**Integrated servo drive for exchangeable conveyor cassettes**

**Who needs it and why**
- A national postal operator is refitting its parcel-sorting halls under a framework tender, in which price and repair time are both scored.
- Conveyor cassettes are rolled in and out of fixed frames. Today each lane needs a motor, a cabinet drive and the cables between them.
- We want one unit: servo motor, power electronics, bus control and a claw coupling that engages the cassette unaided.

**Performance**
- 2.2 N m continuous at 3,200 rpm (730 W); 2.88 N m at stall; 8.6 N m peak.
- 20 stops a minute from full speed, with a cassette inertia of 5 kg cm².
- Docks at any angle of the cassette's claw, pushing on it with 150 N at most.
- Side load at the claw: 10 kg.

**Size and mass**
- At most 520 mm long, 155 mm high and 115 mm wide, without mating cables.
- Rails run close by: nothing may project beyond the flange below it, or to its right as seen from behind.
- At most 7 kg, for one fitter.

**Must fit**
- Frame: 70 mm square flange, 60 mm register 2.5 mm deep, M5 screws on an 82 mm circle (75 mm on old frames).
- Cassette claw: five 60° vee teeth, 14.5 mm high, between 26 and 38 mm diameter; our tips stand 130 mm ahead of the frame.
- 230 V single-phase. CAN and 24 V in and out on M12; two-channel stop on M8.

**Surroundings and service**
- Paper dust, damp wiping, 0 to 40 °C. IP54. No filters to clean.
- The mains connection, and whatever absorbs braking energy, can each be changed within ten minutes with the drive still bolted on.

**Volume and cost**
- 5,000 a year.
- Factory cost below €450.

# The design

**Torque inside a 70 mm square**

At 3,200 rpm, or 335 rad/s, 2.2 N m is 737 W. The claw itself has to turn at that speed, so a 3:1 gearbox would need a motor running at 9,600 rpm, and would add gears, length and cost. I put the claw on the motor shaft.

The flange limits the diameter. A 63 mm stator leaves 3.5 mm of housing at the flats, so torque has to come from length. With a 36 mm rotor and 96 mm of stack, the shear in the air gap is 2.2 / (2π × 0.018² × 0.096) = 11 kPa continuous and 44 kPa at the peak. Two thirds of that length would need half as much current again, and 2.25 times the copper heat per millimetre of stack. I keep three stacks of 32 mm.

Twelve teeth with one coil each face ten poles. The coil ends stand only about 6.5 mm beyond the stack, and a needle can wind them in place. Cogging repeats every 6° (60 times a turn), so the three rotor packs are staggered by 2°.

I expect 0.97 N m per ampere. Stall then takes 3.0 A, and full speed needs 0.97 × 335 / √3 = 188 V between lines before the winding's own drop, against 230 V from a 325 V link. For the peak I allow 10.5 A because the iron saturates. That is 15 A at the crest, within the inverter module's 18 A.

The C45 shaft runs in a 6203 in front and a 6001 behind, 140 mm apart. Ten kilograms at the root of the claw's notches, 115.5 mm ahead of the flange, put 98 × 264.5 / 140 = 185 N on the front bearing. They bend the shaft end with 10.8 N m where its keyway stops, or 83 MPa if it is counted as an 11 mm bar.

**Where the electronics go**

The claw takes 130 mm and the motor with its rear shield 158 mm. The inverter board is 200 mm long. Set wholly behind the motor it would bring the drive to 540 mm, over the limit. So 72 mm of it lies beside the motor, on the left, where projection is allowed. The side cover stands 30 mm proud of the flange there; the right side and the underside stay flush. The cover is notched beside the motor so that a key can reach the upper flange screw.

A fan would bring in paper dust and need a filter. The inverter module is therefore screwed to a milled pad on the side cover, and the rectifier to a seat on the opposite wall, each over 0.2 mm of thermal foil. The rectifier shares its board with three 330 µF capacitors and the mains filter, which isn't drawn yet. The control board sits on top under its own shell, with the address switches and lamps beneath a service cover.

Stopping is the other heat source. Rotor and coupling add less than 3 kg cm² to the cassette's 5, so one stop returns at most ½ × 0.0008 × 335² = 45 J. The capacitors take only 27 J between 325 and 400 V. A 35 ohm resistor takes the rest: at 20 stops a minute that is at most 15 W, against its rating of 20 W. Inside the housing it would heat the capacitors, so it is potted into an aluminium cover on top, where it can also be changed.

**A claw that finds its partner**

A rigid claw would stop the cassette whenever teeth met tip to tip. Mine slides on a 12 mm stem, on a greased bronze bush with a feather key, and can retreat 18 mm where the teeth need 14.5 mm. The spring has 3 mm wire, 34 mm mean diameter and 8.5 working coils, which gives 2.1 N/mm. From 138 mm free it is fitted at 94 mm, so it pushes with 93 N at rest, 124 N tip to tip and 131 N at the stop.

The vee flanks push back under torque. At 8.6 N m and 16 mm mean radius they carry 537 N. With a friction of 0.15 on the flanks this gives 211 N along the shaft, more than the spring holds. The key carries 1,270 N at 6.75 mm radius, and the bush reacts to it with as much; at a friction of 0.05 the two add 127 N. That makes 220 N against 211 N, which is thin. At stall torque the push is 71 N and the spring alone holds it. A spring strong enough for the peak would exceed the 150 N docking limit, so as drawn the claw depends on friction. Before release it needs a lock that closes under torque, either way round, and holds 537 × tan 30° = 310 N, the push of flanks without friction. Without torque it must open, since the claw stands as far forward before docking as after it; how it fits within the coupling's 130 mm has to be worked out.

**What 5,000 a year allows**

The cost aim rules out housings milled from solid. They are die-cast in A380, and machining is kept to seats, bores, threads and a few slots and holes. Zinc also casts well but has 2.4 times the density. The two largest castings come to well over a kilogram in aluminium, so zinc would add more than 1.4 kg and pass the 7 kg limit.

The stator is shrunk into its housing with 0.09 mm of interference. At 80 K of warming the aluminium outgrows the steel by about 0.05 mm on 63 mm, so 0.04 mm of grip remains, less the bore's tolerance and the casting's creep, which are still to be reckoned. The laminations are stamped, and one rotor sheet with three key notches serves all three packs.

The mains and signal modules are moulded in flame-retardant glass-filled polyamide, which insulates and needs no earth lead. The claw head is turned in stainless steel, because paint would wear off the teeth; sleeve and stem are stainless too. The side cover and the rear modules seal on 1.5 mm closed-cell sponge, squeezed to 1 mm against solid pads, so the screws clamp hard. The two rear bays are the same size and share one gasket design, again for cost. The motor's own joints have O-rings.

Bearings, encoder, sockets, power semiconductors and capacitors are bought. The encoder is single-turn absolute and sits on the shaft's rear stub.

**Leads, assembly and repair**

The phase leads pass the rear shield in a grommet and go straight to the inverter board. The encoder lead runs apart from them to the control unit. No cable links motor and drive outside.

The stator goes into the heated housing, then the front bearing and its retainer, the rotor from behind, the rear shield and the encoder. Four M4 screws from the front pull the electronics housing on. The supply board, control unit and modules follow. The side cover, with the inverter board on it, closes the housing last; its leads have loops so that they can be plugged while it is held aside. The coupling is built onto the shaft end.

The mains module comes off rearwards after two screws, and the resistor upwards after two. Both have plugs that mate blind and are coded differently.

**Against the brief**

- Continuous and stall torque: the current suffices. Full speed takes 201 V with the winding's drop; a mains 10% low leaves 207 V, less the link's ripple, so the coils may need fewer turns, which a sum must settle before release. Winding temperature without a fan is to be tested.
- Peak torque: missed until the claw has its lock. The inverter covers it, the coupling not yet. Whether the claw holds with dry flanks is to be tested, and this is the design's weakest point. With grease on them it would slide back: at a friction of 0.1 they push with 243 N against 220 N. Even dry, the flanks push the shaft with 211 N. I allow 310 N, the push without friction. The front bearing, which takes the push, bears it: with the side load it counts as 0.56 × 185 + 1.6 × 310 = 600 N, at which a 6203, rated at 9.56 kN, lasts (9,560 / 600)³ = 4,050 million turns, or 21,000 hours at full speed. Its circlip presses on 21 mm² of groove wall with 15 MPa, and the shoulder of its seat sees less than 2 MPa; both are small. Whether the frame holds the cassette, which is pushed just as hard, is still to be checked.
- Stops: the resistor's rating covers them, 15 W of 20 W; its temperature is to be tested. The resistor's cover has about 93 cm² of surface; at 15 W/m²K it would run some 100 K above the room if nothing left through its feet. Since 140 °C in a 40 °C hall burns a hand, a guard stands 3 to 4 mm off it on top and on all sides. Its slots are 4 mm wide, which lets the air through but no fingertip. It is moulded in glass-filled PPS, which bears the heat, and its four posts are bonded to the cover with heat-proof silicone, so it comes off with the module. Two holes in it lead to the module's screws, and a hot-surface sign is printed on its plain edge. It slows the air, so the cover may run hotter than this sum. How hot both get under paper dust is to be tested. The base snapped under the cover is still nylon, which 140 °C would age; unless the test shows much less, it must be PPS too.
- Docking: met at 124 N if the push is spread over the teeth. With all the push on one tooth it is 140 N at a friction of 0.1 and reaches the limit at 0.15, before the spring's tolerance. So the spring needs more coils: twelve, fitted at the same 93 N, would make that 139 N. Its stop screw must then be 70 mm long instead of 50, so that the longer spring is slack before the thread lets go. That case is to be tested. The push exceeds the rear bearing's 60 N preload, so the shaft shifts by the front bearing's play.
- Side load: met. At the teeth's tips it gives the shaft 94 MPa and the stem 67 MPa at their keyways, the stem counted as a 9.5 mm bar with its 5.2 mm bore. The notches about double that, to 188 and 134 MPa; in rotating bending C45 bears some 250 MPa and 303 some 200 MPa.
- Size: met as drawn, 468 × 144.5 × 103 mm, flush on the two sides asked for. The resistor's guard takes 6 mm of this above and 3 mm on the near side.
- Mass: met as drawn, 5.97 kg, which leaves a kilogram for the claw's lock and the mains filter, which the model still lacks.
- Frame, claw and connectors: met, with a 70 mm flange, a 60 mm register 2.5 mm deep, five 60° teeth 14.5 mm high whose tips stand 130 mm ahead, a 230 V inlet, two M12 sockets and one M8; the flange slots take both bolt circles. The stop's two channels are to be tested.
- IP54: to be tested. The shaft exit relies on the bearing's own seal, without a lip seal; if it leaks, the bearing retainer must carry one.
- Operation up to 40 °C: to be tested with the winding. There are no filters.
- Ten-minute exchange: two screws for each module; the time is to be tested.
- Cost: not costed, so the €450 isn't shown; it needs a costing before release. The castings with few machined faces, the needle-wound coils, the single rotor sheet and the shared bay gasket serve it.

design.py (build123d, millimetres) builds the pieces and their assembly, and ends with product, the parts list, where each made piece names the folder of its shop programs. Its other words: bodies: what moves as one, the first standing still; joins: how the copies of a body hold; joints: a tree, each at 0 in the pose drawn; holds_by: the pair that keeps a setting, or hand, or load; stops: copies that meet at the end of a range; springs: their two ends; cables: drawn only; order: each copy with the way it comes from, and how far; show: about six seconds of the product at work; stands: false if it is held, hung or bolted down; mounted: what a wall, door or bench holds; yearly: how many are made in a year; spec: the ratings, loads, sizes and flows of such a product; drives: what moves each axis; tools: tool points with their payload. Part 1 of 4:

FILE: design.py
"""Integrated servo drive: 70 mm flange, three stacks, CAN control unit, braking resistor and a sprung claw coupling.

x runs from the flange face to the rear, z is up. Round pieces are built about their own z, which is the shaft's axis;
housings and covers are built where they sit.
"""
import functools
import math

from build123d import *


# ---------------------------------------------------------------- motor housing
FLANGE, FLANGE_T, FLANGE_CORNER = 70, 8.5, 3
AXIS_Z = FLANGE / 2
COLLAR_D, COLLAR_H = 60, 2.5
BOLT_D, BOLT_CIRCLES, BOLT_CHAMFER = 5.5, (75, 82), 0.3
LAND, LAND_AT_FLANGE, FLARE_END = 44, 39, 29  # the flats between the corner reliefs
RELIEF_R, RELIEF_R_AT_FLANGE, BARREL_D, BARREL_BLEND = 9, 13, 69.6, 3
MOTOR_L, EAR_T = 152, 7
TIE_AT, SHIELD_SCREW_AT = 27.5, (18.5, 30.5)
RECESS_D, RETAINER_CIRCLE, RETAINER_ANGLES = 55, 46, (30, 150, 270)
RETAINER_BOSS_D, RETAINER_BOSS_END = 8, 14
SHOULDER_D, HUB_END, MOAT_X, MOAT_R, FLANGE_DIMPLE = 35, 18, 6, 29.8, (30, 17)
SHIELD_THREAD, RETAINER_THREAD = 8, 7.5
EARTH_X, EARTH_DEPTH, TAG_L, TAG_W, TAG_T = 5.5, 6, 35, 16, 0.46
STOCK = 0.5  # on cast faces that are machined

# ---------------------------------------------------------------- stator and rotor
TEETH, POLES, STACKS, STACK_L, STAGGER = 12, 10, 3, 32, 2
SHEET = 0.5  # laminations
CORE_X, CORE_L = 32, STACKS * STACK_L
LEAVES = round(STACK_L / SHEET)
STATOR_D, STATOR_BORE, TOOTH_W, SLOT_OPENING = 63, 37, 4.4, 2
SLOT_IN, SLOT_OUT, SLOT_BACK = 19.6, 27.9, 28.4
COIL_IN, COIL_OUT, LINER_T, COIL_GAP = 20.1, 27.3, 0.25, 0.3
NEEDLE_LANE, WEDGE_W = 1.8, 4.8  # the winding needle passes between two full coils; 40 turns take 69% of the 21 mm2 beside it
WELD_GROOVE, WELD_ANGLES = (2.4, 0.7), (60, 180, 300)  # width and depth; the fixture that shrinks the housing on clocks the stator by them
FORMER_D, FORMER_T, FORMER_H = 59.6, 1.5, 7
FORMER_FLAT = (28.3, 29.4)  # inner and outer face of a flat in the rim; the gate lies on it, so that its vestige clears the housing
ROTOR_FLATS, ROTOR_BORE, ROTOR_D, BAND_T = 31, 20, 36, 0.2
MAGNET_W, MAGNET_EDGE, MAGNET_L = 8.8, 1.2, 31.6
RING_D, RING_BORE, RING_T, RING_CHAMFER = 34, ROTOR_BORE - 0.03, 3, 0.4
PRESS, SHRINK_FIT = 0.02, 0.09  # interference on the shaft, and in the housing, which must still grip when hot
PACK_KEY_W, PACK_KEY_L, PACK_KEY_SEAT, PACK_NOTCH = 3, 28, 1.8, (3.05, 11.4)  # DIN 6885 key 3 x 3 x 28 under each rotor pack
PACK_KEYS = [CORE_X + (k + 0.5) * STACK_L for k in range(STACKS)]
NOTCH_ANGLES = [(1 - k) * (3 * 360 / POLES + STAGGER) for k in range(STACKS)]  # each pack sits on its key by another notch, which staggers them

# ---------------------------------------------------------------- shaft, bearings, shield and encoder
SHAFT_D, SHAFT_END, END_THREAD = 14, 30, 12.5  # IEC 60072 shaft end 14 k6 x 30, DIN 6885 key 5 x 5 x 20, M5 centre thread
KEY_W, KEY_L, KEY_X, KEY_SEAT = 5, 20, -15, 3
KEY_GRIP = 0.02  # P9 keyways
FRONT_BEARING, FRONT_BEARING_X = (17, 24.4, 40, 12), 3  # 6203: bore, inner ring, outside, width
REAR_BEARING, REAR_BEARING_X = (12, 17.1, 28, 8), 145  # 6001
CLIP_GROOVE_D, CLIP_GROOVE_W = 16.2, 1.1  # DIN 471, 17 x 1
SHAFT_COLLAR_D, SHAFT_NECK_D, STUB_D, STUB_END, STUB_THREAD = 22, 16, 8, 170, 8
RETAINER_D, RETAINER_BORE, RETAINER_T = 54, 34, 1.52
WAVE_BORE, WAVE_D, WAVE_T = 22, 27.6, 0.4
WAVE_GAP, SHIELD_T, SHIELD_HUB_D, SHIELD_PASS_D = 1.5, 6, 41, 14
SHIELD_END = MOTOR_L + SHIELD_T
SPIGOT_L, REAR_SPIGOT_D, SPIGOT_PLAY, ENCODER_SEAT_D = 5, 61, 0.04, 55
SINK_D, SINK_DEPTH = 6, 3.2  # for M3 socket heads
CORD, GROOVE_W, GROOVE_DEPTH = 1.5, 2, 1.15  # O-rings
ENCODER_D, ENCODER_L, ENCODER_SCREW_R, ENCODER_FOOT = 38, 18, 16.5, 4
CAP_D, CAP_L, CAP_WALL, CAP_SCREW_R, LEAD_HOLE_D = 43.4, 26, 1.5, 24.4, 5
ENCODER_PLUG, ENCODER_PLUG_TOP = (10, 14.5, -6, 6), 29  # it is mated through a window in the cap

# ---------------------------------------------------------------- coupling
CLAW_ANGLE = 118  # of one tooth and of the cross pin, from +y toward +z
CLAW_D, CLAW_TIP, CLAW_BACK, CLAW_TEETH = 38, -130, -99.5, 5
NOTCH_ROOT, NOTCH_ANGLE, CLAW_TAPER = -115.5, 60, (0.7, 8)
CLAW_BORE, CLAW_FLOOR, CLAW_SPIGOT = 26, -108, -93
BUSH_D, BUSH_FRONT, BUSH_COLLAR, BUSH_PRESS = 19, -121, (23, 2), 0.05  # 28 mm of greased bronze guide the head, so that a load on one tooth can't jam it
BUSH_BORE = 12.03  # as reamed; it closes when the bush is pressed in
SLEEVE_D, SLEEVE_FRONT, PIN_X, PIN_D = 30, -75, -39.5, 6
SEAT_D, SEAT_X, SEAT_T, SLEEVE_NECK_D = 37, -5.5, 2.5, 22
STEM_D, STEM_END, STEM_PLAY = 12, -32, 0.04
STEM_BORE, STEM_BORE_END, STOP_SCREW_L, STOP_WASHER_T = 5.2, -92, 50, 1.2  # the spring is slack six turns before the stop screw lets go
FEATHER_W, FEATHER_L, FEATHER_X, FEATHER_SEAT, FEATHER_PLAY = 4, 40, -98, 2.5, 0.1  # DIN 6885 key 4 x 4 x 40
SPRING_D, SPRING_WIRE, SPRING_COILS, SPRING_ANGLE = 37, 3, 8.5, -64
# The spring gives 93 N fitted and 124 N with the mate on the teeth's tips; the shaft may bear 310 N, the flanks' push without friction. At the peak of 8.6 N m the dry flanks
# (friction 0.15) push back with 211 N, of which key and bush hold 127 N at a friction of 0.05, and all of it from 0.085.
SPRING_FREE = 138
SPRING_L = SEAT_X - CLAW_BACK
CLAW_TRAVEL = SLEEVE_FRONT - CLAW_SPIGOT
KEY_ANGLE, FEATHER_ANGLE = CLAW_ANGLE + 180, CLAW_ANGLE - 180 / CLAW_TEETH

# ---------------------------------------------------------------- electronics housing and side cover
NEAR, FAR, RIM = -64, FLANGE / 2, -53.5
GASKET_T, GAP, GASKET_W = 1.5, 1, 3.2  # closed-cell sponge, squeezed by a third
STOP_D, STOP_PLAY = {3: 5.6, 4: 6.6}, 0.3  # pads round the screws set the gap, so that they clamp solid
POCKET_X, NOSE_X, BLOCK_X, COVER_END, REAR = 70.5, 96, 159, 301, 305
TOP, HUMP_Z, NOSE_Z, POCKET_BACK = 99.5, 112, 94, -41
SEAM = [(NOSE_X, NOSE_Z), (100, NOSE_Z), (166, HUMP_Z), (234, HUMP_Z), (248, TOP)]  # where the control unit meets the side cover
CHANNEL = [(NOSE_X, 83.5, 1.5), (BLOCK_X, 80.5, 2), (BLOCK_X, 59, 5), (POCKET_X, 56.5, 1.5)]  # lets a key reach the upper flange bolt
KEEL = [(POCKET_X, 3.5), (150, 0)]
COVER_FACE = [(-62.5, -1), (-65, 13), (-65, 65), (-63, 80), (NEAR, 81), (NEAR, 115)]  # y, z
COVER_WALL, COVER_BLEND, SIDE_SCREW_SEAT = 2.5, 0.7, -61
SIDE_SCREWS = [(76, 51.2), (76, 10), (114, 89.5), (295, 93.8), (295, 8)]  # x, z
SIDE_SINK_D = 7.6
BADGE = (237, 297, 17, 39)  # sunk field on the side cover
NOSE_TOP_X, TRAY_FLOOR, POCKET_FLOOR, END_WALL = 120, 86, -44.5, 6
HOUSING_DRAFT, CORE_DRAFT, BORE_END = 0.6, 0.9, BLOCK_X + END_WALL + 1
TRAY = [(102, -51), (109.5, -51), (109.5, -40.3), (160.3, -40.3), (160.3, 32.5), (102, 32.5)]  # cores the nose out
REAR_POCKETS, REAR_POCKET_Z = [(-43 + 25.5 * k, -20 + 25.5 * k) for k in range(3)], [(3, 8.6), (90.8, 96.6)]  # core the ribs of the cover's screws out
COVER_PILOTS, PILOT_D, PILOT_PLAY = [(180, 5.1), (260, 5.1), (295.9, 50), (268, 94.4), (200, 106.9), (75.6, 30)], 3.4, 0.2  # x, z: they place the gasket and enter the housing's rim
CURB_W, CURB_TOP = 1.5, 103  # on the housing's top: it places the gasket and pilots the control unit
RESISTOR_SOCKET, RESISTOR_SOCKET_Z, MAINS_SOCKET = (180, -14), 106, (-38, 58)  # x, y on top and y, z at the rear: the modules plug into these
BAY_SOCKET, BAY_NOSE, SOCKET_EAR, EAR_THICKNESS, UNIT_EAR_T = (10, 26), (7, 23), 10, 1.5, 1.2
RESISTOR_SOCKET_L, RESISTOR_PLUG_L, MAINS_SOCKET_L, MAINS_PLUG_L = 20, 14.8, 14, 12
UNIT_SOCKET, UNIT_SOCKET_Z, UNIT_SOCKET_EAR, UNIT_BODY, UNIT_PINS = (233, -3), 100.5, 17.5, (26, 6, 8.5), (22.5, 2.5)  # the control unit plugs into this
SEAL_WASHER_T = 1  # under the screws whose threads open into the sealed room
UNIT_SCREWS, UNIT_BOSS_Z = [(268.5, 10.5), (259.5, -43)], 102.5  # the second lies under the service cover

# ---------------------------------------------------------------- control unit
CROWN_Z, EDGE_Z, CROWN_Y, NOSE_DROP, NOSE_END = 120, 117, (-50, 21), 7.5, 150
SHELL_WALL, SHELL_DRAFT, NOSE_BLEND = 2.5, 1.2, 1
PORT_X, PORT_Y, FLARE_X, FLARE_RISE = 282, -16.5, 275, 2
PORT_Z, PORT_SCREWS, PORT_WINDOW = 110, (-7, 27), (-1, 21, 106, 114)
ROOM = [(162.5, -37.3), (252.5, -37.3), (252.5, -50), (299.3, -50), (299.3, -19.7), (276.5, -19.7), (276.5, 31.8), (162.5, 31.8)]
CEILING = 114
LUG_TOP, LUG_X, LUG_RIB_END, LUG_W, LUG_RIB = 126, (261, 276), 281, 10, 2
SLOT_PLATE = (247.5, 255.5, 2, 20.5)
BAR_X, BAR_Z, BAR_D, CATCH_Y = 91.4, 97.2, 6, (-30.5, 8.5)
BAR_WEBS, BAR_WEB_T = [(-30, -23), (-19, -3), (1, 8)], 3.6
CATCH_X, CATCH_BACK, CATCH_Z, CATCH_TOP, CATCH_ARCH = 85.6, 87.2, 83.5, 101.4, 1  # the upright plate stands a millimetre clear of the bar
TROUGH_Z, TROUGH_R, HOOK_Y, HOOK_TOP, HOOK_END, HOOK_R = 93.3, 3.4, (-22, 0), 103.5, 92.8, 2.5
CATCH_SCREWS, CATCH_SCREW_Z, CATCH_SEAT = (-23, 1), 89, 90
SERVICE_X, SERVICE_Y, SERVICE_TOP, SERVICE_WALL = (244.5, 304.5), (NEAR, -17), 125, 2
SERVICE_RIM = [(244.5, 116.5), (257, 104.5)]
SERVICE_SLOPE, SERVICE_BEVEL = [(287, SERVICE_TOP), (304.5, 107)], [(NEAR, 121), (-53, SERVICE_TOP)]
LAMP_Y, LAMP_X, LAMP_W = [-25] + [-30.6 - 4.1 * k for k in range(6)], (281.5, 290.5), 2
LATCH_Y, LATCH_W, LATCH_WINDOW, LATCH_Z = -37, 18, 9, 101.6
BARB, TONGUE_Y, TONGUE_Z = 0.8, (-53, -45), 118
TONGUE_X = SERVICE_X[0] - 0.35 - BARB
DECK_STOPS = [(273.6, 276, -60.3, -56.6), (253.6, 256, -24, -19.5)]  # a rib of the service cover lies before each, one on either side of the latch
DECK_Z, DECK_END, DECK_PLAY, SWITCH_WINDOW = 116.2, 302.2, 0.2, (266, 278, -47, -23)
LAMP_WINDOW, LAMP_WINDOW_FLOOR, PIPE_X, PIPE_W, PIPE_TIP = (281, 286.6, -52, -22.5), 108, (282.2, 284.8), 1.7, 107
LED_Y = [round(LAMP_Y[0] + 0.87 * (y - LAMP_Y[0]), 1) for y in LAMP_Y]  # the board is narrower than the row of slots, so the light pipes fan out
SERVICE_SEAL, SEAL_W, FOAM_T, FOAM_GAP = (266, 285.8, -51.8, -23), 3, 3, 2.1  # foam ring round both windows

# ---------------------------------------------------------------- modules
RESISTOR_X, RESISTOR_Y, RESISTOR_SEAM, RESISTOR_TOP = (159, 239.5), (-62.5, 14), 128.5, 138.5
RESISTOR_SCREWS, RESISTOR_NOTCH_W, RESISTOR_SEAT = [(163.5, -45.5), (235, -29)], 8, 120
SNAP_X, SNAP_W, SNAP_Z = (170, 229), 5.5, (120.5, 124.5)
SNAP_BARB, BASE_WALL = 0.55, 1.5
FOOT_WALL, BASE_STEP = 2, (125.3, 0.3)  # the cover's feet carry its screws and its heat; the base steps in under the seam
RESISTOR_STUD, RESISTOR_STUD_Z, STUD_THREAD = (168, -24), 130.4, 5.6  # earths the resistor's cover
RESISTOR_PLUG_Z, RESISTOR_PLUG_EAR, MAINS_PLUG_EAR, WIRE_D = 122.8, 20.5, 15, 1.7
ELEMENT = (192, 226, -54, 6, 8)  # x, y and thickness of the resistor itself
GUARD_X, GUARD_Y, GUARD_Z, GUARD_WALL, GUARD_ROOF = (153.5, 244), (-68, 19.5), (124, 144.5), 1.5, 2  # keeps hands off the resistor's cover
GUARD_SLOT_W, GUARD_SLOT_X, GUARD_SLOT_Y = 4, [163 + 8 * k for k in range(10)], [(-53, -27), (-21.5, 4.5)]  # too narrow for a fingertip
GUARD_INTAKE_Y, GUARD_POSTS, GUARD_POST_D = [-56 + 16 * k for k in range(5)], [(x, y) for x in (175, 223) for y in (-58, 9.5)], 7
SIGNAL_Y, SIGNAL_Z, SIGNAL_CROWN, SIGNAL_FRONT_TOP = (-13.5, 33), (95, 127), 1.8, 121.5
SIGNAL_KNEE, SIGNAL_END, LID_END, MODULE_WALL = 300, 317.2, 324, 2
SIGNAL_DIMPLE_X, SIGNAL_DIMPLE_D, SIGNAL_DIMPLE_DEPTH = 311, 3, 0.4
M12_AT, M12_END = [(-1.25, 110.5), (20.75, 110.5)], 338  # bus in and bus out
M12_CIRCLE, M12_ANGLES = 5, (135, 45, 315, 225)  # IEC 61076-2-101, female face with its key on top: contacts 1 to 4 run clockwise, and 5 is the middle
M12_NECK, M12_FLAT, M12_FLANGE, M12_NUT = 14, 6.4, (17.6, 2), (17, 3.5)  # mounted from behind: a flat clocks each in the lid, and its nut lies outside
LID_SCREWS = [(y, z) for y in (-8.7, 28.2) for z in (99.8, 122.4)]
BAY_W, BAY_Z, MAINS_Y, TAIL_Y = 47.5, (9, 90), -39.25, 11.25  # two like bays on the rear face
BAY_SCREWS, BAY_SEAT = [(-6.5, 84), (6.5, 18.5)], 312.5
BAY_WINDOW = (-14, 14, 41, 78)
HOOD, HOOD_Z = [(329, -57), (329, -50), (322.5, -34)], (40, 76)  # x, y of its back, from the mouth to the step beside the upper screw
PLINTH_X, PLINTH_Z = 315.5, 27
HOOD_RIDGE, HOOD_RIDGE_H, HOOD_DOT = (-56.2, -53, 44, 72), 0.7, (319.3, -54)  # the latch of the mains cable's plug goes over the ridge
MAINS_DIMPLES, MAINS_DIMPLE = (19.5, 79.5), (4.7, 1.8, 6)  # z; length, depth and height
SHROUD, INLET_SEAT, INLET_FACE = (316.2, 327.8, 41.5, 74.5), -52.8, -58  # x, z of the recess round the inlet's tongue
MOUTH, HOOD_INSIDE = (319, 325, 43.5, 72.5), -51
INLET_POLES, INLET_RIB = 4, (1, 3, 2.4)  # each cell has a rib on either flank: from and to above its middle, and height
INLET_FLANGE, INLET_L, INLET_BARB = 1.2, 6.5, 0.6  # a flange takes the plug's push, two latches its pull
M8_AT, M8_END, M8_TAIL, M8_NUT = (0, 73.5), 334, 7, (10, 2.5)
SOCKET_CORD, SOCKET_GROOVE = 1, (1.25, 0.8)  # O-ring under each socket's flange

# ---------------------------------------------------------------- boards
BOARD_T, FILM_T, BOARD_THREAD = 1.6, 0.5, 7.2
POWER_BOARD_Y, SUPPLY_BOARD_Y, CONTROL_BOARD_Z, SIGNAL_BOARD_X = -51, 23, 104, 311
POWER_BOARD = [(86, 9), (286, 9), (286, 90), (172, 90), (172, 51), (86, 51)]  # x, z
POWER_SCREWS = [(104, 30), (166, 30), (226, 46), (277, 22), (180, 84), (277, 84)]
MODULE_AT, MODULE = (135, 30), (44.4, 22, 5.4)  # SDIP-25L inverter module
MODULE_ROWS, MODULE_HOLES, MODULE_SLOTS = 25.23, (1.5, 1.1), 39
MODULE_SCREWS = [(MODULE_AT[0] + side * MODULE_SLOTS / 2, MODULE_AT[1]) for side in (-1, 1)]
MODULE_PINS = [(0.25, 4.95, 9.65, 14.35, 20.85, 27.35, 32.05, 36.75, 41.45), (0, 2.35, 5.95, 8.3, 10.65, 14.25, 16.6, 20.2, 22.55, 24.9, 28.5, 30.85, 34.45, 36.8, 39.15, 41.5)]
PAD_T, PAD_Y, BRIDGE_SEAT, SINK_THREAD, ACCESS_D = 0.2, -57.4, 27.5, 5.2, 7  # module and bridge are screwed to milled seats, through holes in their boards
SUPPLY_BOARD = (188, 287.5, 12, 86)  # x, z
SUPPLY_SCREWS = [(x, z) for x in (193, 282.5) for z in (17, 81)]
CAPACITORS, CAPACITOR, SNAP_IN_PITCH = [(214 + 26 * k, 29) for k in range(3)], (25, 40), 10
EARTH_STUDS = {"mains": (171.5, 66), "resistor": (171.5, 77), "cover": (171.5, 88)}  # one for each earth lead; all are spot-faced and kept free of paint
COVER_STUD, SPOT_D = (192, 94.5), 9
LUG_T, LUG_L, BARREL_R, LOCK_WASHER_T = 0.8, 11, 1.7, 0.4
BRIDGE_AT, BRIDGE, BRIDGE_PITCH, BRIDGE_NECK, BRIDGE_HOLE = (216, 59.5), (18.5, 22, 3.5), 5.08, 3, 13.3  # GBU rectifier; its body lies ahead of its pins
BRIDGE_SCREW = (BRIDGE_AT[0] - BRIDGE_HOLE, BRIDGE_AT[1])
CONTROL_BOARD = [(203, -35), (265, -35), (265, -49.2), (295, -49.2), (295, -22), (274, -22), (274, 5.8), (263.8, 5.8), (263.8, 29.5), (203, 29.5)]  # x, y
CONTROL_SCREWS = [(208, -30), (208, 24.5), (258.5, 24.5), (290, -35)]
SIGNAL_BOARD = [(-7, 103.5, 3), (27, 103.5, 3), (27, 118, 2), (23, 118), (23, 123), (-3, 123), (-3, 118), (-7, 118, 2)]  # y, z
SIGNAL_HEADER = (10, 119.5)
POWER_PITCH, POWER_PLUG_H, SIGNAL_PITCH, SIGNAL_PLUG_H, SIGNAL_PLUG_T = 7.62, 20, 2, 7.5, 4.5
POWER_PLUGS = {"motor": (192, 26), "resistor": (218, 26), "link": (258, 26), "drive": (233, 84), "sensor": (177, 62)}
SUPPLY_PLUGS = {"mains": (266, 79), "link": (212, 76)}
CONTROL_PLUG = (254.5, -4)

PITCH = {2.5: 0.45, 3: 0.5, 4: 0.7, 5: 0.8}
CLEAR = {2.5: 2.9, 3: 3.4, 4: 4.5}
UP, DOWN, FRONT, BACK, LEFT, RIGHT = (0, 0, 1), (0, 0, -1), (-1, 0, 0), (1, 0, 0), (0, -1, 0), (0, 1, 0)


# ================================================================ sketches and features that many pieces use
def outline(points, radius=0):
    """A closed outline with rounded corners; a third number gives that corner a radius of its own."""
    with BuildSketch() as sketch:
        Polygon(*[p[:2] for p in points], align=None)
        for p in points:
            if r := p[2] if len(p) > 2 else radius:
                fillet(sketch.vertices().sort_by_distance((p[0], p[1], 0))[0], r)
    return sketch.sketch


def frame(u0, u1, v0, v1, radius=0, grow=0):
    return outline([(u0 - grow, v0 - grow), (u1 + grow, v0 - grow), (u1 + grow, v1 + grow), (u0 - grow, v1 + grow)], radius)


def discs(points, d):
    with BuildSketch() as sketch:
        with Locations(*points):
            Circle(d / 2)
    return sketch.sketch


def slot(a, b, width):
    with BuildSketch() as sketch:
        with Locations(((a[0] + b[0]) / 2, (a[1] + b[1]) / 2)):
            SlotCenterToCenter(math.dist(a, b), width, rotation=math.degrees(math.atan2(b[1] - a[1], b[0] - a[0])))
    return sketch.sketch


def prism(axis, sketch, start, end, taper=0):
    """The sketch (y, z for "x"; x, z for "y"; x, y for "z") extruded from start to end, narrowing by the draft angle."""
    plane, sign = {"x": (Plane.YZ, 1), "y": (Plane.XZ, -1), "z": (Plane.XY, 1)}[axis]
    way, solids = math.copysign(1, sign * (end - start)), []
    for face in sketch.faces():
        with BuildPart() as part:
            extrude(face, abs(end - start), dir=(0, 0, way))
            if taper:
                draft(part.faces().sort_by(Axis.Z)[1:-1], Plane.XY, way * taper)
        solids += part.solids()
    return Part(solids).moved(plane.offset(sign * start).location)


def pocket(axis, sketch, start, end, taper, radius=0.8):
    """A cored room: a prism whose floor is rounded."""
    with BuildPart() as part:
        add(prism(axis, sketch, start, end, taper))
        floors = part.faces().group_by({"x": Axis.X, "y": Axis.Y, "z": Axis.Z}[axis])[-1 if end > start else 0]
        fillet(floors.edges(), radius)
    return part.part


def rim_edges(part, way, least=0.8):
    """The border of all the faces that look that way; least: the cosine of how far they may lean."""
    edges = [edge for face in part.faces() if face.normal_at().dot(Vector(way)) > least for edge in face.edges()]
    return [edge for edge in edges if sum(map(edge.is_same, edges)) == 1]


def stops(axis, screws, d, bore, root, top):
    """Pads that reach through a gasket, one round each screw of size d."""
    with BuildPart() as part:
        add(prism(axis, discs(screws, STOP_D[d]), root, top, 3))
        add(prism(axis, discs(screws, bore), top, root, 3), mode=Mode.SUBTRACT)
    return part.part


def turned(points, radius=0):
    """The profile (r, z) revolved about z."""
    with BuildPart() as part:
        revolve(outline(points, radius).moved(Plane.XZ.location), Axis.Z)
    return part.part


def tap_depths(d, thread):
    """Core diameter and drilled depth under a blind thread."""
    return round(d - PITCH[d], 2 if d < 3 else 1), thread + 2 * PITCH[d]


def tapped(d, thread):
    """A blind tapped hole from z = 0 downward, with the drill's point."""
    core, depth = tap_depths(d, thread)
    return turned([(0, 1), (d / 2, 1), (d / 2, -thread), (core / 2, -thread), (core / 2, -depth), (0, -depth - core / 2 * math.tan(math.radians(20)))])


def facing(point, way):
    """A place whose z points that way: where a screw's head or a hole's mouth lies."""
    return Plane(point, z_dir=way).location


def on_axis(x=0, angle=0):
    return Location((x, 0, AXIS_Z)) * Plane.YZ.location * Rotation(0, 0, angle)


def polar(r, angle):
    return r * math.cos(math.radians(angle)), r * math.sin(math.radians(angle))


def corners(u, v):
    return [(u, v), (-u, v), (-u, -v), (u, -v)]


def flange_outline():
    with BuildSketch() as sketch:
        Rectangle(FLANGE, FLANGE)
        chamfer(sketch.vertices(), FLANGE_CORNER)
    return sketch.sketch


# ================================================================ motor
def corner_relief(land, radius, z):
    a, far, lean = land / 2, FLANGE / 2 + 5, 0.6
    return outline([(a, a, radius), (far, a - lean), (far, far), (a - lean, far)]).moved(Location((0, 0, z)))


def barrel_relief():
    """Behind the flare, the stator's round barrel shows in the floor of the relief."""
    with BuildSketch() as sketch:
        add(corner_relief(LAND, 0, 0))
        Circle(BARREL_D / 2, mode=Mode.SUBTRACT)
        fillet(sketch.vertices().sort_by_distance((0, 0, 0))[:2], BARREL_BLEND)
    return sketch.sketch


@functools.cache
def motor_casting():
    seat_r, seat_end = FRONT_BEARING[2] / 2 - STOCK, FRONT_BEARING_X + FRONT_BEARING[3] - STOCK
    with BuildPart() as relief:
        loft([corner_relief(LAND_AT_FLANGE, RELIEF_R_AT_FLANGE, FLANGE_T), corner_relief(LAND, RELIEF_R, FLARE_END)], ruled=True)
        add(prism("z", barrel_relief(), FLARE_END, MOTOR_L - EAR_T))
    with BuildPart() as part:
        add(prism("z", flange_outline(), -STOCK, MOTOR_L + STOCK))
        add(prism("z", discs([(0, 0)], COLLAR_D + 3 * STOCK), -STOCK, -COLLAR_H - STOCK, 3))
        with PolarLocations(0, 4):
            add(relief.part, mode=Mode.SUBTRACT)
        front_core = [(0, -4), (RECESS_D / 2 - 0.4, -4), (RECESS_D / 2 - 0.8, FRONT_BEARING_X - STOCK), (seat_r, FRONT_BEARING_X - STOCK),
                      (seat_r - 0.4, seat_end), (SHOULDER_D / 2 - 0.4, seat_end), (SHOULDER_D / 2 - 0.6, HUB_END), (0, HUB_END)]
        add(turned(front_core), mode=Mode.SUBTRACT)
        add(motor_core(), mode=Mode.SUBTRACT)
        add(pocket("z", discs(corners(*FLANGE_DIMPLE) + corners(*FLANGE_DIMPLE[::-1]), 4.5), -STOCK, FLANGE_T - 3.5, 5), mode=Mode.SUBTRACT)
    return part.part


def motor_core():
    """The stator's room as cast: it runs on round the bearing hub, but for a rib under the earth point and the bosses of the retainer's screws."""
    with BuildPart() as part:
        add(turned([(0, HUB_END), (24.2, HUB_END, 1), (24.8, MOAT_X, 1.5), (MOAT_R, MOAT_X, 1.5), (STATOR_D / 2 - 0.3, MOTOR_L + 3), (0, MOTOR_L + 3)]))
        add(prism("z", frame(-3.5, 3.5, SHOULDER_D / 2, FLANGE / 2), MOAT_X - 1, FLANGE_T + 0.5, 3), mode=Mode.SUBTRACT)
        add(prism("z", discs([polar(RETAINER_CIRCLE / 2, a) for a in RETAINER_ANGLES], RETAINER_BOSS_D), MOAT_X - 1, RETAINER_BOSS_END, 3), mode=Mode.SUBTRACT)
    return part.part


MOTOR_FRONT = [(SHOULDER_D / 2, FRONT_BEARING_X + FRONT_BEARING[3]), (FRONT_BEARING[2] / 2, FRONT_BEARING_X + FRONT_BEARING[3]),
               (FRONT_BEARING[2] / 2, FRONT_BEARING_X + 0.5), (FRONT_BEARING[2] / 2 + 0.5, FRONT_BEARING_X), (RECESS_D / 2, FRONT_BEARING_X),
               (RECESS_D / 2, -COLLAR_H), (COLLAR_D / 2 - 0.5, -COLLAR_H), (COLLAR_D / 2, 0.5 - COLLAR_H), (COLLAR_D / 2, 0)]
MOTOR_BORE = [(STATOR_D / 2, CORE_X), (STATOR_D / 2, MOTOR_L - 1), (STATOR_D / 2 + 0.5, MOTOR_L)]


def make_motor_housing():
    with BuildPart() as part:
        add(motor_casting())
        add(turned([(0, HUB_END + 1), (SHOULDER_D / 2, HUB_END + 1), *MOTOR_FRONT, (FLANGE, 0), (FLANGE, -5), (0, -5)]), mode=Mode.SUBTRACT)
        add(turned([(0, CORE_X), *MOTOR_BORE, (FLANGE, MOTOR_L), (FLANGE, MOTOR_L + 5), (0, MOTOR_L + 5)]), mode=Mode.SUBTRACT)
        for angle in range(45, 360, 90):
            ends = [polar(d / 2, angle) for d in BOLT_CIRCLES]
            add(prism("z", slot(*ends, BOLT_D), -1, FLANGE_T), mode=Mode.SUBTRACT)
            add(prism("z", slot(*ends, BOLT_D + 2 * BOLT_CHAMFER), 0, 2 * BOLT_CHAMFER, 45), mode=Mode.SUBTRACT)
        add(prism("z", discs(corners(TIE_AT, TIE_AT), CLEAR[4]), MOTOR_L - EAR_T, MOTOR_L), mode=Mode.SUBTRACT)
        with Locations(*[facing((*p, MOTOR_L), UP) for p in corners(*SHIELD_SCREW_AT)]):
            add(tapped(3, SHIELD_THREAD), mode=Mode.SUBTRACT)
        with Locations(*[facing((*polar(RETAINER_CIRCLE / 2, a), FRONT_BEARING_X), DOWN) for a in RETAINER_ANGLES]):
            add(tapped(3, RETAINER_THREAD), mode=Mode.SUBTRACT)
        with Locations(facing((0, FLANGE / 2, EARTH_X), RIGHT)):
            add(tapped(4, EARTH_DEPTH), mode=Mode.SUBTRACT)
    return part.part


TAG = [(0, -TAG_W / 2, TAG_W / 2 - 0.5), (TAG_L, -TAG_W / 2, 2), (TAG_L, TAG_W / 2, 2), (0, TAG_W / 2, TAG_W / 2 - 0.5)]


def make_earth_tag():
    with BuildPart() as part:
        extrude(outline(TAG), TAG_T)
        with Locations((EARTH_X, 0, TAG_T)):
            Hole(4.2 / 2)
    return part.part


def slot_half_width(u, inset=0):
    return u * math.tan(math.pi / TEETH) - (TOOTH_W / 2 + inset) / math.cos(math.pi / TEETH)


def stator_slot(inset=0, mouth=STATOR_BORE / 2 - 1):
    """One slot's outline, about the x axis."""
    u0, u1 = SLOT_IN + inset, SLOT_OUT - inset
    side = [(mouth, SLOT_OPENING / 2), (u0 - 0.3, SLOT_OPENING / 2), (u0, slot_half_width(u0, inset)), (u1, slot_half_width(u1, inset))]
    return [*side, (SLOT_BACK - inset, 0), *[(u, -v) for u, v in reversed(side)]]


def make_stator_lamination():
    with BuildPart() as part:
        with BuildSketch():
            Circle((STATOR_D + SHRINK_FIT) / 2)
            Circle(STATOR_BORE / 2, mode=Mode.SUBTRACT)
            with PolarLocations(0, TEETH, 180 / TEETH):
                add(outline(stator_slot()), mode=Mode.SUBTRACT)
            with Locations(*[polar((STATOR_D + WELD_GROOVE[0]) / 2 - WELD_GROOVE[1], a) for a in WELD_ANGLES]):
                Circle(WELD_GROOVE[0] / 2, mode=Mode.SUBTRACT)
        extrude(amount=SHEET)
    return part.part


def make_coil_former():
    """End insulator: a plate over the teeth, with an outer rim and a horn on each tooth tip."""
    with BuildPart() as part:
        add(turned([(STATOR_BORE / 2, 0), (FORMER_D / 2, 0), (FORMER_D / 2 - 0.15, FORMER_H), (SLOT_BACK + 0.25, FORMER_H), (SLOT_BACK + 0.1, FORMER_T),
                    (STATOR_BORE / 2 + 0.03, FORMER_T)]))
        with PolarLocations(0, TEETH, 180 / TEETH):
            add(prism("z", outline(stator_slot()), 0, FORMER_T), mode=Mode.SUBTRACT)
        with PolarLocations(0, TEETH):
            add(prism("z", frame(STATOR_BORE / 2 + 0.1, COIL_IN - 0.2, 0.1 - TOOTH_W / 2, TOOTH_W / 2 - 0.1), FORMER_T, FORMER_H, 1))
        add(prism("z", frame(FORMER_FLAT[0], FORMER_FLAT[1] - 0.2, -TOOTH_W, TOOTH_W), FORMER_T, FORMER_H, 1))
        add(prism("z", frame(FORMER_FLAT[1], FORMER_D, -FORMER_D / 2, FORMER_D / 2), 0, FORMER_H, -1), mode=Mode.SUBTRACT)
    return part.part


def make_slot_liner():
    """A folded strip; its lips line the tooth tips as far as the slot's mouth."""
    with BuildPart() as part:
        with BuildSketch():
            add(outline(stator_slot()[1:-1]))
            add(outline(stator_slot(LINER_T)), mode=Mode.SUBTRACT)
        extrude(amount=CORE_L + 2 * FORMER_T)
    return part.part


def make_slot_wedge():
    """A strip folded to a T: its bar laps the liner's lips and shuts the mouth, its double web parts the two coils."""
    (u0, v0), (u1, v1) = stator_slot(LINER_T)[1:3]
    edge = u0 + (u1 - u0) * (WEDGE_W / 2 - v0) / (v1 - v0)
    side = [(u0, v0), (edge, WEDGE_W / 2), (edge + LINER_T, WEDGE_W / 2), (u0 + LINER_T, v0), (u0 + LINER_T, LINER_T), (SLOT_BACK - LINER_T - 0.05, LINER_T)]
    with BuildPart() as part:
        extrude(outline([*[(u, -v) for u, v in side], *reversed(side)]), CORE_L + 2 * FORMER_T)
    return part.part


SENSOR, SENSOR_SLOT = (21.5, 25, -0.85, 0.85, 5), TEETH // 2


def make_winding_sensor():
    """It stands on a wedge's end, between two coils."""
    return prism("z", frame(*SENSOR[:4], 0.5), 0, SENSOR[4])


def make_coil():
    """One tooth coil; the tooth lies along x and the stack along z, about z = 0."""
    half_w, half_l = TOOTH_W / 2 + COIL_GAP, CORE_L / 2 + FORMER_T
    with BuildPart() as part:
        for x in (COIL_IN, COIL_OUT):
            build = x * math.tan(math.pi / TEETH) - NEEDLE_LANE / 2 / math.cos(math.pi / TEETH) - half_w
            with BuildSketch(Plane.YZ.offset(x)):
                RectangleRounded(2 * (half_w + build), 2 * (half_l + build + 1), half_w + build - 1)
        loft(ruled=True)
        add(prism("x", frame(-half_w, half_w, -half_l, half_l, COIL_GAP), COIL_IN, COIL_OUT), mode=Mode.SUBTRACT)
    return part.part


def stack_angle(stack):
    """The three stacks are staggered against cogging."""
    return KEY_ANGLE - NOTCH_ANGLES[stack]


def make_rotor_lamination():
    with BuildPart() as part:
        with BuildSketch():
            RegularPolygon(ROTOR_FLATS / 2, POLES, major_radius=False, rotation=180 / POLES)
            Circle(ROTOR_BORE / 2, mode=Mode.SUBTRACT)
            with Locations(*[Rotation(0, 0, a) for a in NOTCH_ANGLES]):
                add(frame(0, PACK_NOTCH[1], -PACK_NOTCH[0] / 2, PACK_NOTCH[0] / 2, 0.25), mode=Mode.SUBTRACT)
        extrude(amount=SHEET)
    return part.part


def make_magnet():
    """Loaf section, thinner at the edges against cogging."""
    foot, half = ROTOR_FLATS / 2, MAGNET_W / 2
    with BuildPart() as part:
        with BuildSketch():
            with BuildLine():
                Polyline((foot + MAGNET_EDGE, half), (foot, half), (foot, -half), (foot + MAGNET_EDGE, -half))
                ThreePointArc((foot + MAGNET_EDGE, -half), (ROTOR_D / 2 - BAND_T, 0), (foot + MAGNET_EDGE, half))
            make_face()
        extrude(amount=MAGNET_L)
    return part.part


def tube(bore, d, length):
    with BuildPart() as part:
        with BuildSketch():
            Circle(d / 2)
            Circle(bore / 2, mode=Mode.SUBTRACT)
        extrude(amount=length)
    return part.part


def make_magnet_band():
    return tube(ROTOR_D - 2 * BAND_T, ROTOR_D, CORE_L)


def make_balance_ring():
    with BuildPart() as part:
        add(tube(RING_BORE, RING_D, RING_T))
        chamfer(part.edges().filter_by(GeomType.CIRCLE).group_by(Axis.Z)[-1], RING_CHAMFER)
    return part.part


def shaft_profile(stock=0):
    """Radius and z from the drive end to the encoder stub; stock is left on the seats that are ground."""
    end, front, core, rear = SHAFT_D / 2 + stock, FRONT_BEARING[0] / 2 + stock, (ROTOR_BORE + PRESS) / 2 + stock, REAR_BEARING[0] / 2 + stock
    front_end, rear_end, core_start, core_end = FRONT_BEARING_X + FRONT_BEARING[3], REAR_BEARING_X + REAR_BEARING[3], CORE_X - RING_T, CORE_X + CORE_L + RING_T + 1
    stub = STUB_D / 2 - 0.01
    return [(end - 0.8, -SHAFT_END), (end, 0.8 - SHAFT_END), (end, 0), (front - 0.4, 0), (front, 0.4), (front, front_end), (SHAFT_COLLAR_D / 2, front_end),
            (SHAFT_COLLAR_D / 2, core_start), (core, core_start), (core, core_end - 1), (core - 0.5, core_end), (SHAFT_NECK_D / 2, core_end),
            (SHAFT_NECK_D / 2, REAR_BEARING_X), (rear, REAR_BEARING_X), (rear, rear_end), (rear - 0.5, rear_end + 1), (stub, rear_end + 1), (stub, STUB_END - 0.5), (stub - 0.5, STUB_END)]


SHAFT_KEYWAYS = [(KEY_X, KEY_W, KEY_L, SHAFT_D / 2 - KEY_SEAT), *[(z, PACK_KEY_W, PACK_KEY_L, ROTOR_BORE / 2 - PACK_KEY_SEAT) for z in PACK_KEYS]]  # middle, width, length, floor


def make_shaft():
    with BuildPart() as part:
        add(turned([(0, -SHAFT_END), *shaft_profile(), (0, STUB_END)]))
        with Locations((0, 0, FRONT_BEARING_X - CLIP_GROOVE_W)):
            add(tube(CLIP_GROOVE_D, SHAFT_COLLAR_D, CLIP_GROOVE_W), mode=Mode.SUBTRACT)
        for z, width, length, floor in SHAFT_KEYWAYS:
            add(prism("x", slot((0, z - (length - width) / 2), (0, z + (length - width) / 2), width - KEY_GRIP), floor, SHAFT_D), mode=Mode.SUBTRACT)
        with Locations(facing((0, 0, -SHAFT_END), DOWN)):
            add(tapped(5, END_THREAD), mode=Mode.SUBTRACT)
        with Locations(facing((0, 0, STUB_END), UP)):
            add(tapped(3, STUB_THREAD), mode=Mode.SUBTRACT)
    return part.part


def make_key(width, length):
    """DIN 6885 form A, square; it stands on x = 0 and lies along z."""
    return prism("x", slot((0, (width - length) / 2), (0, (length - width) / 2), width), 0, width)


def ball_track(bearing, play=0):
    bore, inner, outer, width = bearing
    with BuildPart() as part:
        with Locations((0, 0, width / 2)):
            Torus((bore + outer) / 4, 0.15 * (outer - bore) + play)
    return part.part


def make_inner_ring(bearing):
    with BuildPart() as part:
        add(tube(bearing[0], bearing[1], bearing[3]))
        add(ball_track(bearing, 0.04), mode=Mode.SUBTRACT)
    return part.part


def make_outer_ring(bearing):
    """With its balls and seals, which stand back from the faces."""
    bore, inner, outer, width = bearing
    seal, lip, r = inner / 2 + 0.05, outer / 2 - 0.16 * (outer - bore), outer / 2
    with BuildPart() as part:
        add(turned([(seal, 0.3), (lip, 0.3), (lip, 0), (r, 0), (r, width), (lip, width), (lip, width - 0.3), (seal, width - 0.3)]))
        add(ball_track(bearing))
    return part.part


def make_circlip():
    with BuildPart() as part:
        with BuildSketch():
            with Locations((-0.4, 0)):
                Circle(10)
            with Locations((9.6, 2), (9.6, -2)):
                Circle(1.5)
                Circle(0.6, mode=Mode.SUBTRACT)
            Circle(CLIP_GROOVE_D / 2, mode=Mode.SUBTRACT)
            with Locations((10, 0)):
                Rectangle(6, 1.2, mode=Mode.SUBTRACT)
        extrude(amount=1)
    return part.part


def make_bearing_retainer():
    with BuildPart() as part:
        add(tube(RETAINER_BORE, RETAINER_D, RETAINER_T))
        with Locations(*[(*polar(RETAINER_CIRCLE / 2, a), RETAINER_T) for a in RETAINER_ANGLES]):
            Hole(CLEAR[3] / 2)
    return part.part


def make_wave_spring():
    """Three waves, drawn 0.2 into the bearing's outer ring, which they preload."""
    rise = (WAVE_GAP + 0.2 - WAVE_T) / 2
    rims = [Edge.make_spline([Vector(*polar(r, a), rise * (1 + math.cos(math.radians(3 * a)))) for a in range(0, 360, 15)], periodic=True) for r in (WAVE_BORE / 2, WAVE_D / 2)]
    with BuildPart() as part:
        add(Solid.extrude(Face.make_surface_from_curves(*rims), (0, 0, WAVE_T)))
    return part.part


SHIELD_WEB = MOTOR_L + 1.5
SHIELD_SEAT_END = REAR_BEARING_X + REAR_BEARING[3] + WAVE_GAP
SPIGOTS = [(STATOR_D, MOTOR_L, -1), (REAR_SPIGOT_D, SHIELD_END, 1)]  # bore that it enters, root, direction
CAP_SCREWS = [polar(CAP_SCREW_R, a) for a in range(45, 360, 90)]
ENCODER_SCREWS = [(0, ENCODER_SCREW_R), (0, -ENCODER_SCREW_R)]
LEAD_HOLE = (-CAP_SCREW_R, 0)


@functools.cache
def shield_casting():
    front, rear, seat_r = MOTOR_L - SPIGOT_L, SHIELD_END + SPIGOT_L, REAR_BEARING[2] / 2 - STOCK
    with BuildPart() as part:
        add(prism("z", flange_outline(), SHIELD_END + STOCK, MOTOR_L - STOCK, 1.5))
        add(turned([(0, front), (STATOR_D / 2 + 0.4, front), (STATOR_D / 2 + 0.6, MOTOR_L), (REAR_SPIGOT_D / 2 + 0.6, SHIELD_END), (REAR_SPIGOT_D / 2 + 0.4, rear),
                    (ENCODER_SEAT_D / 2 - 0.25, rear), (ENCODER_SEAT_D / 2 - STOCK, SHIELD_END + STOCK), (0, SHIELD_END + STOCK)]))
        add(turned([(0, REAR_BEARING_X), (SHIELD_HUB_D / 2 - 0.2, REAR_BEARING_X), (SHIELD_HUB_D / 2, front), (0, front)]))
        add(turned([(SHIELD_HUB_D / 2, front), (28.6, front), (28.2, SHIELD_WEB, 1), (SHIELD_HUB_D / 2 + 0.65, SHIELD_WEB, 1)]), mode=Mode.SUBTRACT)
        add(turned([(0, REAR_BEARING_X), (seat_r, REAR_BEARING_X), (seat_r - 0.4, SHIELD_SEAT_END - STOCK), (SHIELD_PASS_D / 2, SHIELD_SEAT_END - STOCK),
                    (SHIELD_PASS_D / 2 - 0.3, SHIELD_END + STOCK), (0, SHIELD_END + STOCK)]), mode=Mode.SUBTRACT)
    return part.part


def spigot_profile(bore, root, way):
    r, end = (bore - SPIGOT_PLAY) / 2, root + way * SPIGOT_L
    return [(r - 0.5, end), (r, end - way * 0.5), (r, root)]


def make_rear_shield():
    seat_r = REAR_BEARING[2] / 2
    with BuildPart() as part:
        add(shield_casting())
        for bore, root, way in SPIGOTS:
            add(turned([*spigot_profile(bore, root, way), (FLANGE, root), (FLANGE, root + way * SPIGOT_L)]), mode=Mode.SUBTRACT)
            with Locations((0, 0, root + way * SPIGOT_L / 2 - GROOVE_W / 2)):
                add(tube(bore - 2 * GROOVE_DEPTH, FLANGE, GROOVE_W), mode=Mode.SUBTRACT)
        add(turned([(0, SHIELD_END), (ENCODER_SEAT_D / 2, SHIELD_END), (ENCODER_SEAT_D / 2, SHIELD_END + SPIGOT_L), (0, SHIELD_END + SPIGOT_L)]), mode=Mode.SUBTRACT)
        add(turned([(0, REAR_BEARING_X), (seat_r + 0.5, REAR_BEARING_X), (seat_r, REAR_BEARING_X + 0.5), (seat_r, SHIELD_SEAT_END), (0, SHIELD_SEAT_END)]), mode=Mode.SUBTRACT)
        for points, d in ((corners(TIE_AT, TIE_AT), CLEAR[4]), (corners(*SHIELD_SCREW_AT), CLEAR[3]), (CAP_SCREWS, 2.5), (ENCODER_SCREWS, 2.5), ([LEAD_HOLE], LEAD_HOLE_D)):
            add(prism("z", discs(points, d), REAR_BEARING_X, SHIELD_END), mode=Mode.SUBTRACT)
        add(prism("z", discs(corners(*SHIELD_SCREW_AT), SINK_D), SHIELD_END - SINK_DEPTH, SHIELD_END), mode=Mode.SUBTRACT)
    return part.part


def make_grommet():
    """Guards the three phase leads and the sensor's pair where they pass the shield."""
    bore, r, collar = 2, LEAD_HOLE_D / 2 + 0.05, LEAD_HOLE_D / 2 + 0.5
    return turned([(bore, SHIELD_WEB - 1), (collar, SHIELD_WEB - 1), (collar, SHIELD_WEB), (r, SHIELD_WEB), (r, SHIELD_END + 1), (r - 0.3, SHIELD_END + 1.5), (bore, SHIELD_END + 1.5)])


def make_o_ring(bore, cord=CORD):
    with BuildPart() as part:
        Torus((bore + cord) / 2, cord / 2)
    return part.part

def make_encoder_body():
    with BuildPart() as part:
        add(tube(15, ENCODER_D, ENCODER_L))
        with Locations(*[(*p, ENCODER_L) for p in ENCODER_SCREWS]):
            CounterBoreHole(CLEAR[2.5] / 2, 3, ENCODER_L - ENCODER_FOOT)
        add(prism("z", frame(*ENCODER_PLUG), ENCODER_L, ENCODER_PLUG_TOP))  # keyed eight-pole header and plug, mated
    return part.part


def make_encoder_hub():
    floor = STUB_END - SHIELD_END
    return turned([(STUB_D / 2, 1.5), (STUB_D / 2 + 0.5, 1), (7.4, 1), (7.4, floor + 3), (CLEAR[3] / 2, floor + 3), (CLEAR[3] / 2, floor), (STUB_D / 2, floor)])


def encoder_cap_room():
    return pocket("z", discs([(0, 0)], CAP_D - 2 * CAP_WALL), 0, CAP_L - CAP_WALL, 1)


def make_encoder_cap():
    with BuildPart() as part:
        add(prism("z", discs([(0, 0)], CAP_D), 0, CAP_L, 1))
        fillet(part.edges().sort_by(Axis.Z)[-1], 2)
        for p in CAP_SCREWS:
            add(prism("z", slot((0.8 * p[0], 0.8 * p[1]), p, 5.8), 0, 2, 1))
        add(encoder_cap_room(), mode=Mode.SUBTRACT)
        add(prism("z", discs(CAP_SCREWS, CLEAR[2.5] + 0.1), 2, 0, 1), mode=Mode.SUBTRACT)
        add(prism("z", frame(*ENCODER_PLUG, 1.5, 1.5), CAP_L, CAP_L - CAP_WALL, 2), mode=Mode.SUBTRACT)
    return part.part


# ================================================================ coupling
SLEEVE_OUTSIDE = [(SLEEVE_D / 2 - 0.8, SLEEVE_FRONT), (SLEEVE_D / 2, SLEEVE_FRONT + 0.8), (SLEEVE_D / 2, SEAT_X), (SEAT_D / 2, SEAT_X),
                  (SEAT_D / 2, SEAT_X + SEAT_T), (SLEEVE_NECK_D / 2, SEAT_X + SEAT_T), (SLEEVE_NECK_D / 2, 0)]
SLEEVE_BORE, SLEEVE_BORE_END, CHIP_ROOM = SHAFT_D + 0.03, -SHAFT_END - 1, (19.6, 4)
KEYWAY_TO, FEATHERWAY_TO = SHAFT_D / 2 + 2.3, STEM_D / 2 + 1.8


def make_sleeve():
    """The keyway and the set screw lie toward +x."""
    r, chip_r, chip_start = SLEEVE_BORE / 2, CHIP_ROOM[0] / 2, SLEEVE_BORE_END + CHIP_ROOM[1]
    with BuildPart() as part:
        add(turned([*SLEEVE_OUTSIDE, (r + 0.5, 0), (r, -0.5), (r, chip_start), (chip_r, chip_start), (chip_r, SLEEVE_BORE_END), (STEM_D / 2, SLEEVE_BORE_END),
                    (STEM_D / 2, SLEEVE_FRONT + 0.5), (STEM_D / 2 + 0.5, SLEEVE_FRONT)]))
        add(prism("z", frame(0, KEYWAY_TO, -KEY_W / 2, KEY_W / 2), chip_start, 0), mode=Mode.SUBTRACT)
        add(prism("x", discs([(0, KEY_X)], 5), 0, SLEEVE_D), mode=Mode.SUBTRACT)  # M5 set screw
        add(prism("x", discs([(0, PIN_X)], PIN_D), -SLEEVE_D, SLEEVE_D), mode=Mode.SUBTRACT)
    return part.part


def make_stem():
    """The feather key lies toward +x."""
    r, reach = (STEM_D - STEM_PLAY) / 2, (FEATHER_L - FEATHER_W) / 2
    with BuildPart() as part:
        add(turned([(0, BUSH_FRONT), (r - 0.5, BUSH_FRONT), (r, BUSH_FRONT + 0.5), (r, STEM_END - 0.5), (r - 0.5, STEM_END), (0, STEM_END)]))
        add(turned([(0, STEM_END), (STEM_BORE / 2, STEM_END), (STEM_BORE / 2, STEM_BORE_END), (0, STEM_BORE_END - STEM_BORE / 2 * math.tan(math.radians(20)))]), mode=Mode.SUBTRACT)
        add(prism("x", slot((0, FEATHER_X - reach), (0, FEATHER_X + reach), FEATHER_W - KEY_GRIP), STEM_D / 2 - FEATHER_SEAT, STEM_D), mode=Mode.SUBTRACT)
        with Locations(Rotation(0, 0, CLAW_ANGLE - FEATHER_ANGLE)):
            add(prism("x", discs([(0, PIN_X)], PIN_D), -STEM_D, STEM_D), mode=Mode.SUBTRACT)
        add(prism("z", discs([(0, 0)], 5), BUSH_FRONT, STEM_BORE_END), mode=Mode.SUBTRACT)  # M5, through into the bore
    return part.part


CLAW_OUTSIDE = [(CLAW_D / 2 - CLAW_TAPER[0], CLAW_TIP), (CLAW_D / 2, CLAW_TIP + CLAW_TAPER[1]), (CLAW_D / 2, CLAW_BACK - 0.5), (CLAW_D / 2 - 0.5, CLAW_BACK),
                (SLEEVE_D / 2, CLAW_BACK), (SLEEVE_D / 2, CLAW_SPIGOT - 0.8), (SLEEVE_D / 2 - 0.8, CLAW_SPIGOT)]


def make_claw_head():
    """One notch lies toward +x."""
    half = (NOTCH_ROOT - CLAW_TIP) * math.tan(math.radians(NOTCH_ANGLE / 2))
    with BuildPart() as part:
        add(turned([*CLAW_OUTSIDE, (BUSH_D / 2, CLAW_SPIGOT), (BUSH_D / 2, CLAW_FLOOR + 0.5), (BUSH_D / 2 + 0.5, CLAW_FLOOR), (CLAW_BORE / 2, CLAW_FLOOR), (CLAW_BORE / 2, CLAW_TIP)]))
        with PolarLocations(0, CLAW_TEETH):
            add(prism("x", outline([(0, NOTCH_ROOT), (-half, CLAW_TIP), (half, CLAW_TIP)]), 0, CLAW_D), mode=Mode.SUBTRACT)
    return part.part


BUSH_R, BUSH_END = (BUSH_D + BUSH_PRESS) / 2, CLAW_SPIGOT - 0.1
BUSH_NOSE = [(BUSH_D / 2 - 0.5, BUSH_FRONT), (BUSH_D / 2, BUSH_FRONT + 0.5), (BUSH_D / 2, CLAW_FLOOR - BUSH_COLLAR[1]), (BUSH_COLLAR[0] / 2, CLAW_FLOOR - BUSH_COLLAR[1])]
BUSH_SHANK = [(BUSH_R - 0.5, BUSH_END), (BUSH_R, BUSH_END - 0.5), (BUSH_R, CLAW_FLOOR), (BUSH_COLLAR[0] / 2, CLAW_FLOOR)]


def make_claw_bush():
    """Pressed into the head from the front; its collar takes the spring's force to the stop washer. The keyway lies toward +x."""
    r, half = BUSH_BORE / 2, (FEATHER_W + FEATHER_PLAY) / 2
    with BuildPart() as part:
        add(turned([*BUSH_NOSE, *reversed(BUSH_SHANK), (r + 0.5, BUSH_END), (r, BUSH_END - 0.5), (r, BUSH_FRONT)]))
        add(prism("z", frame(0, FEATHERWAY_TO, -half, half), BUSH_FRONT, BUSH_END), mode=Mode.SUBTRACT)
    return part.part


def make_spring():
    """The room that the fitted spring takes; the coiler makes the helix"""
    return tube(SPRING_D - 2 * SPRING_WIRE, SPRING_D, SPRING_L)


def make_spring_pin():
    """ISO 8752, slotted."""
    with BuildPart() as part:
        add(tube(PIN_D - 2.4, PIN_D, SLEEVE_D - 2))
        chamfer(part.edges().filter_by(GeomType.CIRCLE).group_by(SortBy.RADIUS)[-1], 0.5)
        add(prism("z", frame(0, PIN_D, -0.3, 0.3), 0, SLEEVE_D), mode=Mode.SUBTRACT)
    return part.part


# ================================================================ electronics housing and side cover
COVER_OUTLINE = [(*KEEL[0], 1.5), (*KEEL[1], 200), (COVER_END, 0, 1), (COVER_END, TOP, 1), *[(*p, 1.5) for p in reversed(SEAM)], *CHANNEL]
OPENING = [(81.3, 15), (POCKET_X + GASKET_W, 15.3), (POCKET_X + GASKET_W, 45.9), (81.3, 46.2), (81.5, 53.5), (BLOCK_X + END_WALL - 1, 55.8), (BLOCK_X + END_WALL - 1, 83.6),
           (119.5, 85.8), (119.5, 95.9), (166.5, HUMP_Z - GASKET_W), (232.8, HUMP_Z - GASKET_W), (246.8, TOP - GASKET_W), (289.6, TOP - GASKET_W), (289.6, 88.4),
           (COVER_END - GASKET_W, 88.4), (COVER_END - GASKET_W, 13.4), (289.6, 13.4), (289.6, GASKET_W), (150, GASKET_W, 200), (81.3, 6.3)]  # what the rim leaves open
DEEP_ROOM = [(BLOCK_X + END_WALL - 1, GASKET_W), (289.6, GASKET_W), (289.6, 13.4), (COVER_END - GASKET_W, 13.4), (COVER_END - GASKET_W, 88.4), (289.6, 88.4), (289.6, TOP - GASKET_W),
             (BLOCK_X + END_WALL - 1, TOP - GASKET_W)]


def bay_screws(y):
    """The far bay is the near one's mirror image."""
    return [(y - dy if y > 0 else y + dy, z) for dy, z in BAY_SCREWS]


def bay_window(y):
    return y + BAY_WINDOW[0], y + BAY_WINDOW[1], *BAY_WINDOW[2:]


def about(centre, size, grow=0, radius=0):
    """A rectangle round that point."""
    return frame(centre[0] - size[0] / 2, centre[0] + size[0] / 2, centre[1] - size[1] / 2, centre[1] + size[1] / 2, radius, grow)


def beside(centre, du, dv=0):
    """Two points, one on either side."""
    return [(centre[0] + side * du, centre[1] + side * dv) for side in (-1, 1)]


def bridge_body(x=0, z=0, grow=0, short=0):
    """Seen from the board, about its pins; short: so much less on their side."""
    return frame(x - BRIDGE_NECK - BRIDGE[0], x - BRIDGE_NECK - short, z - BRIDGE[1] / 2, z + BRIDGE[1] / 2, 1 + grow, grow)
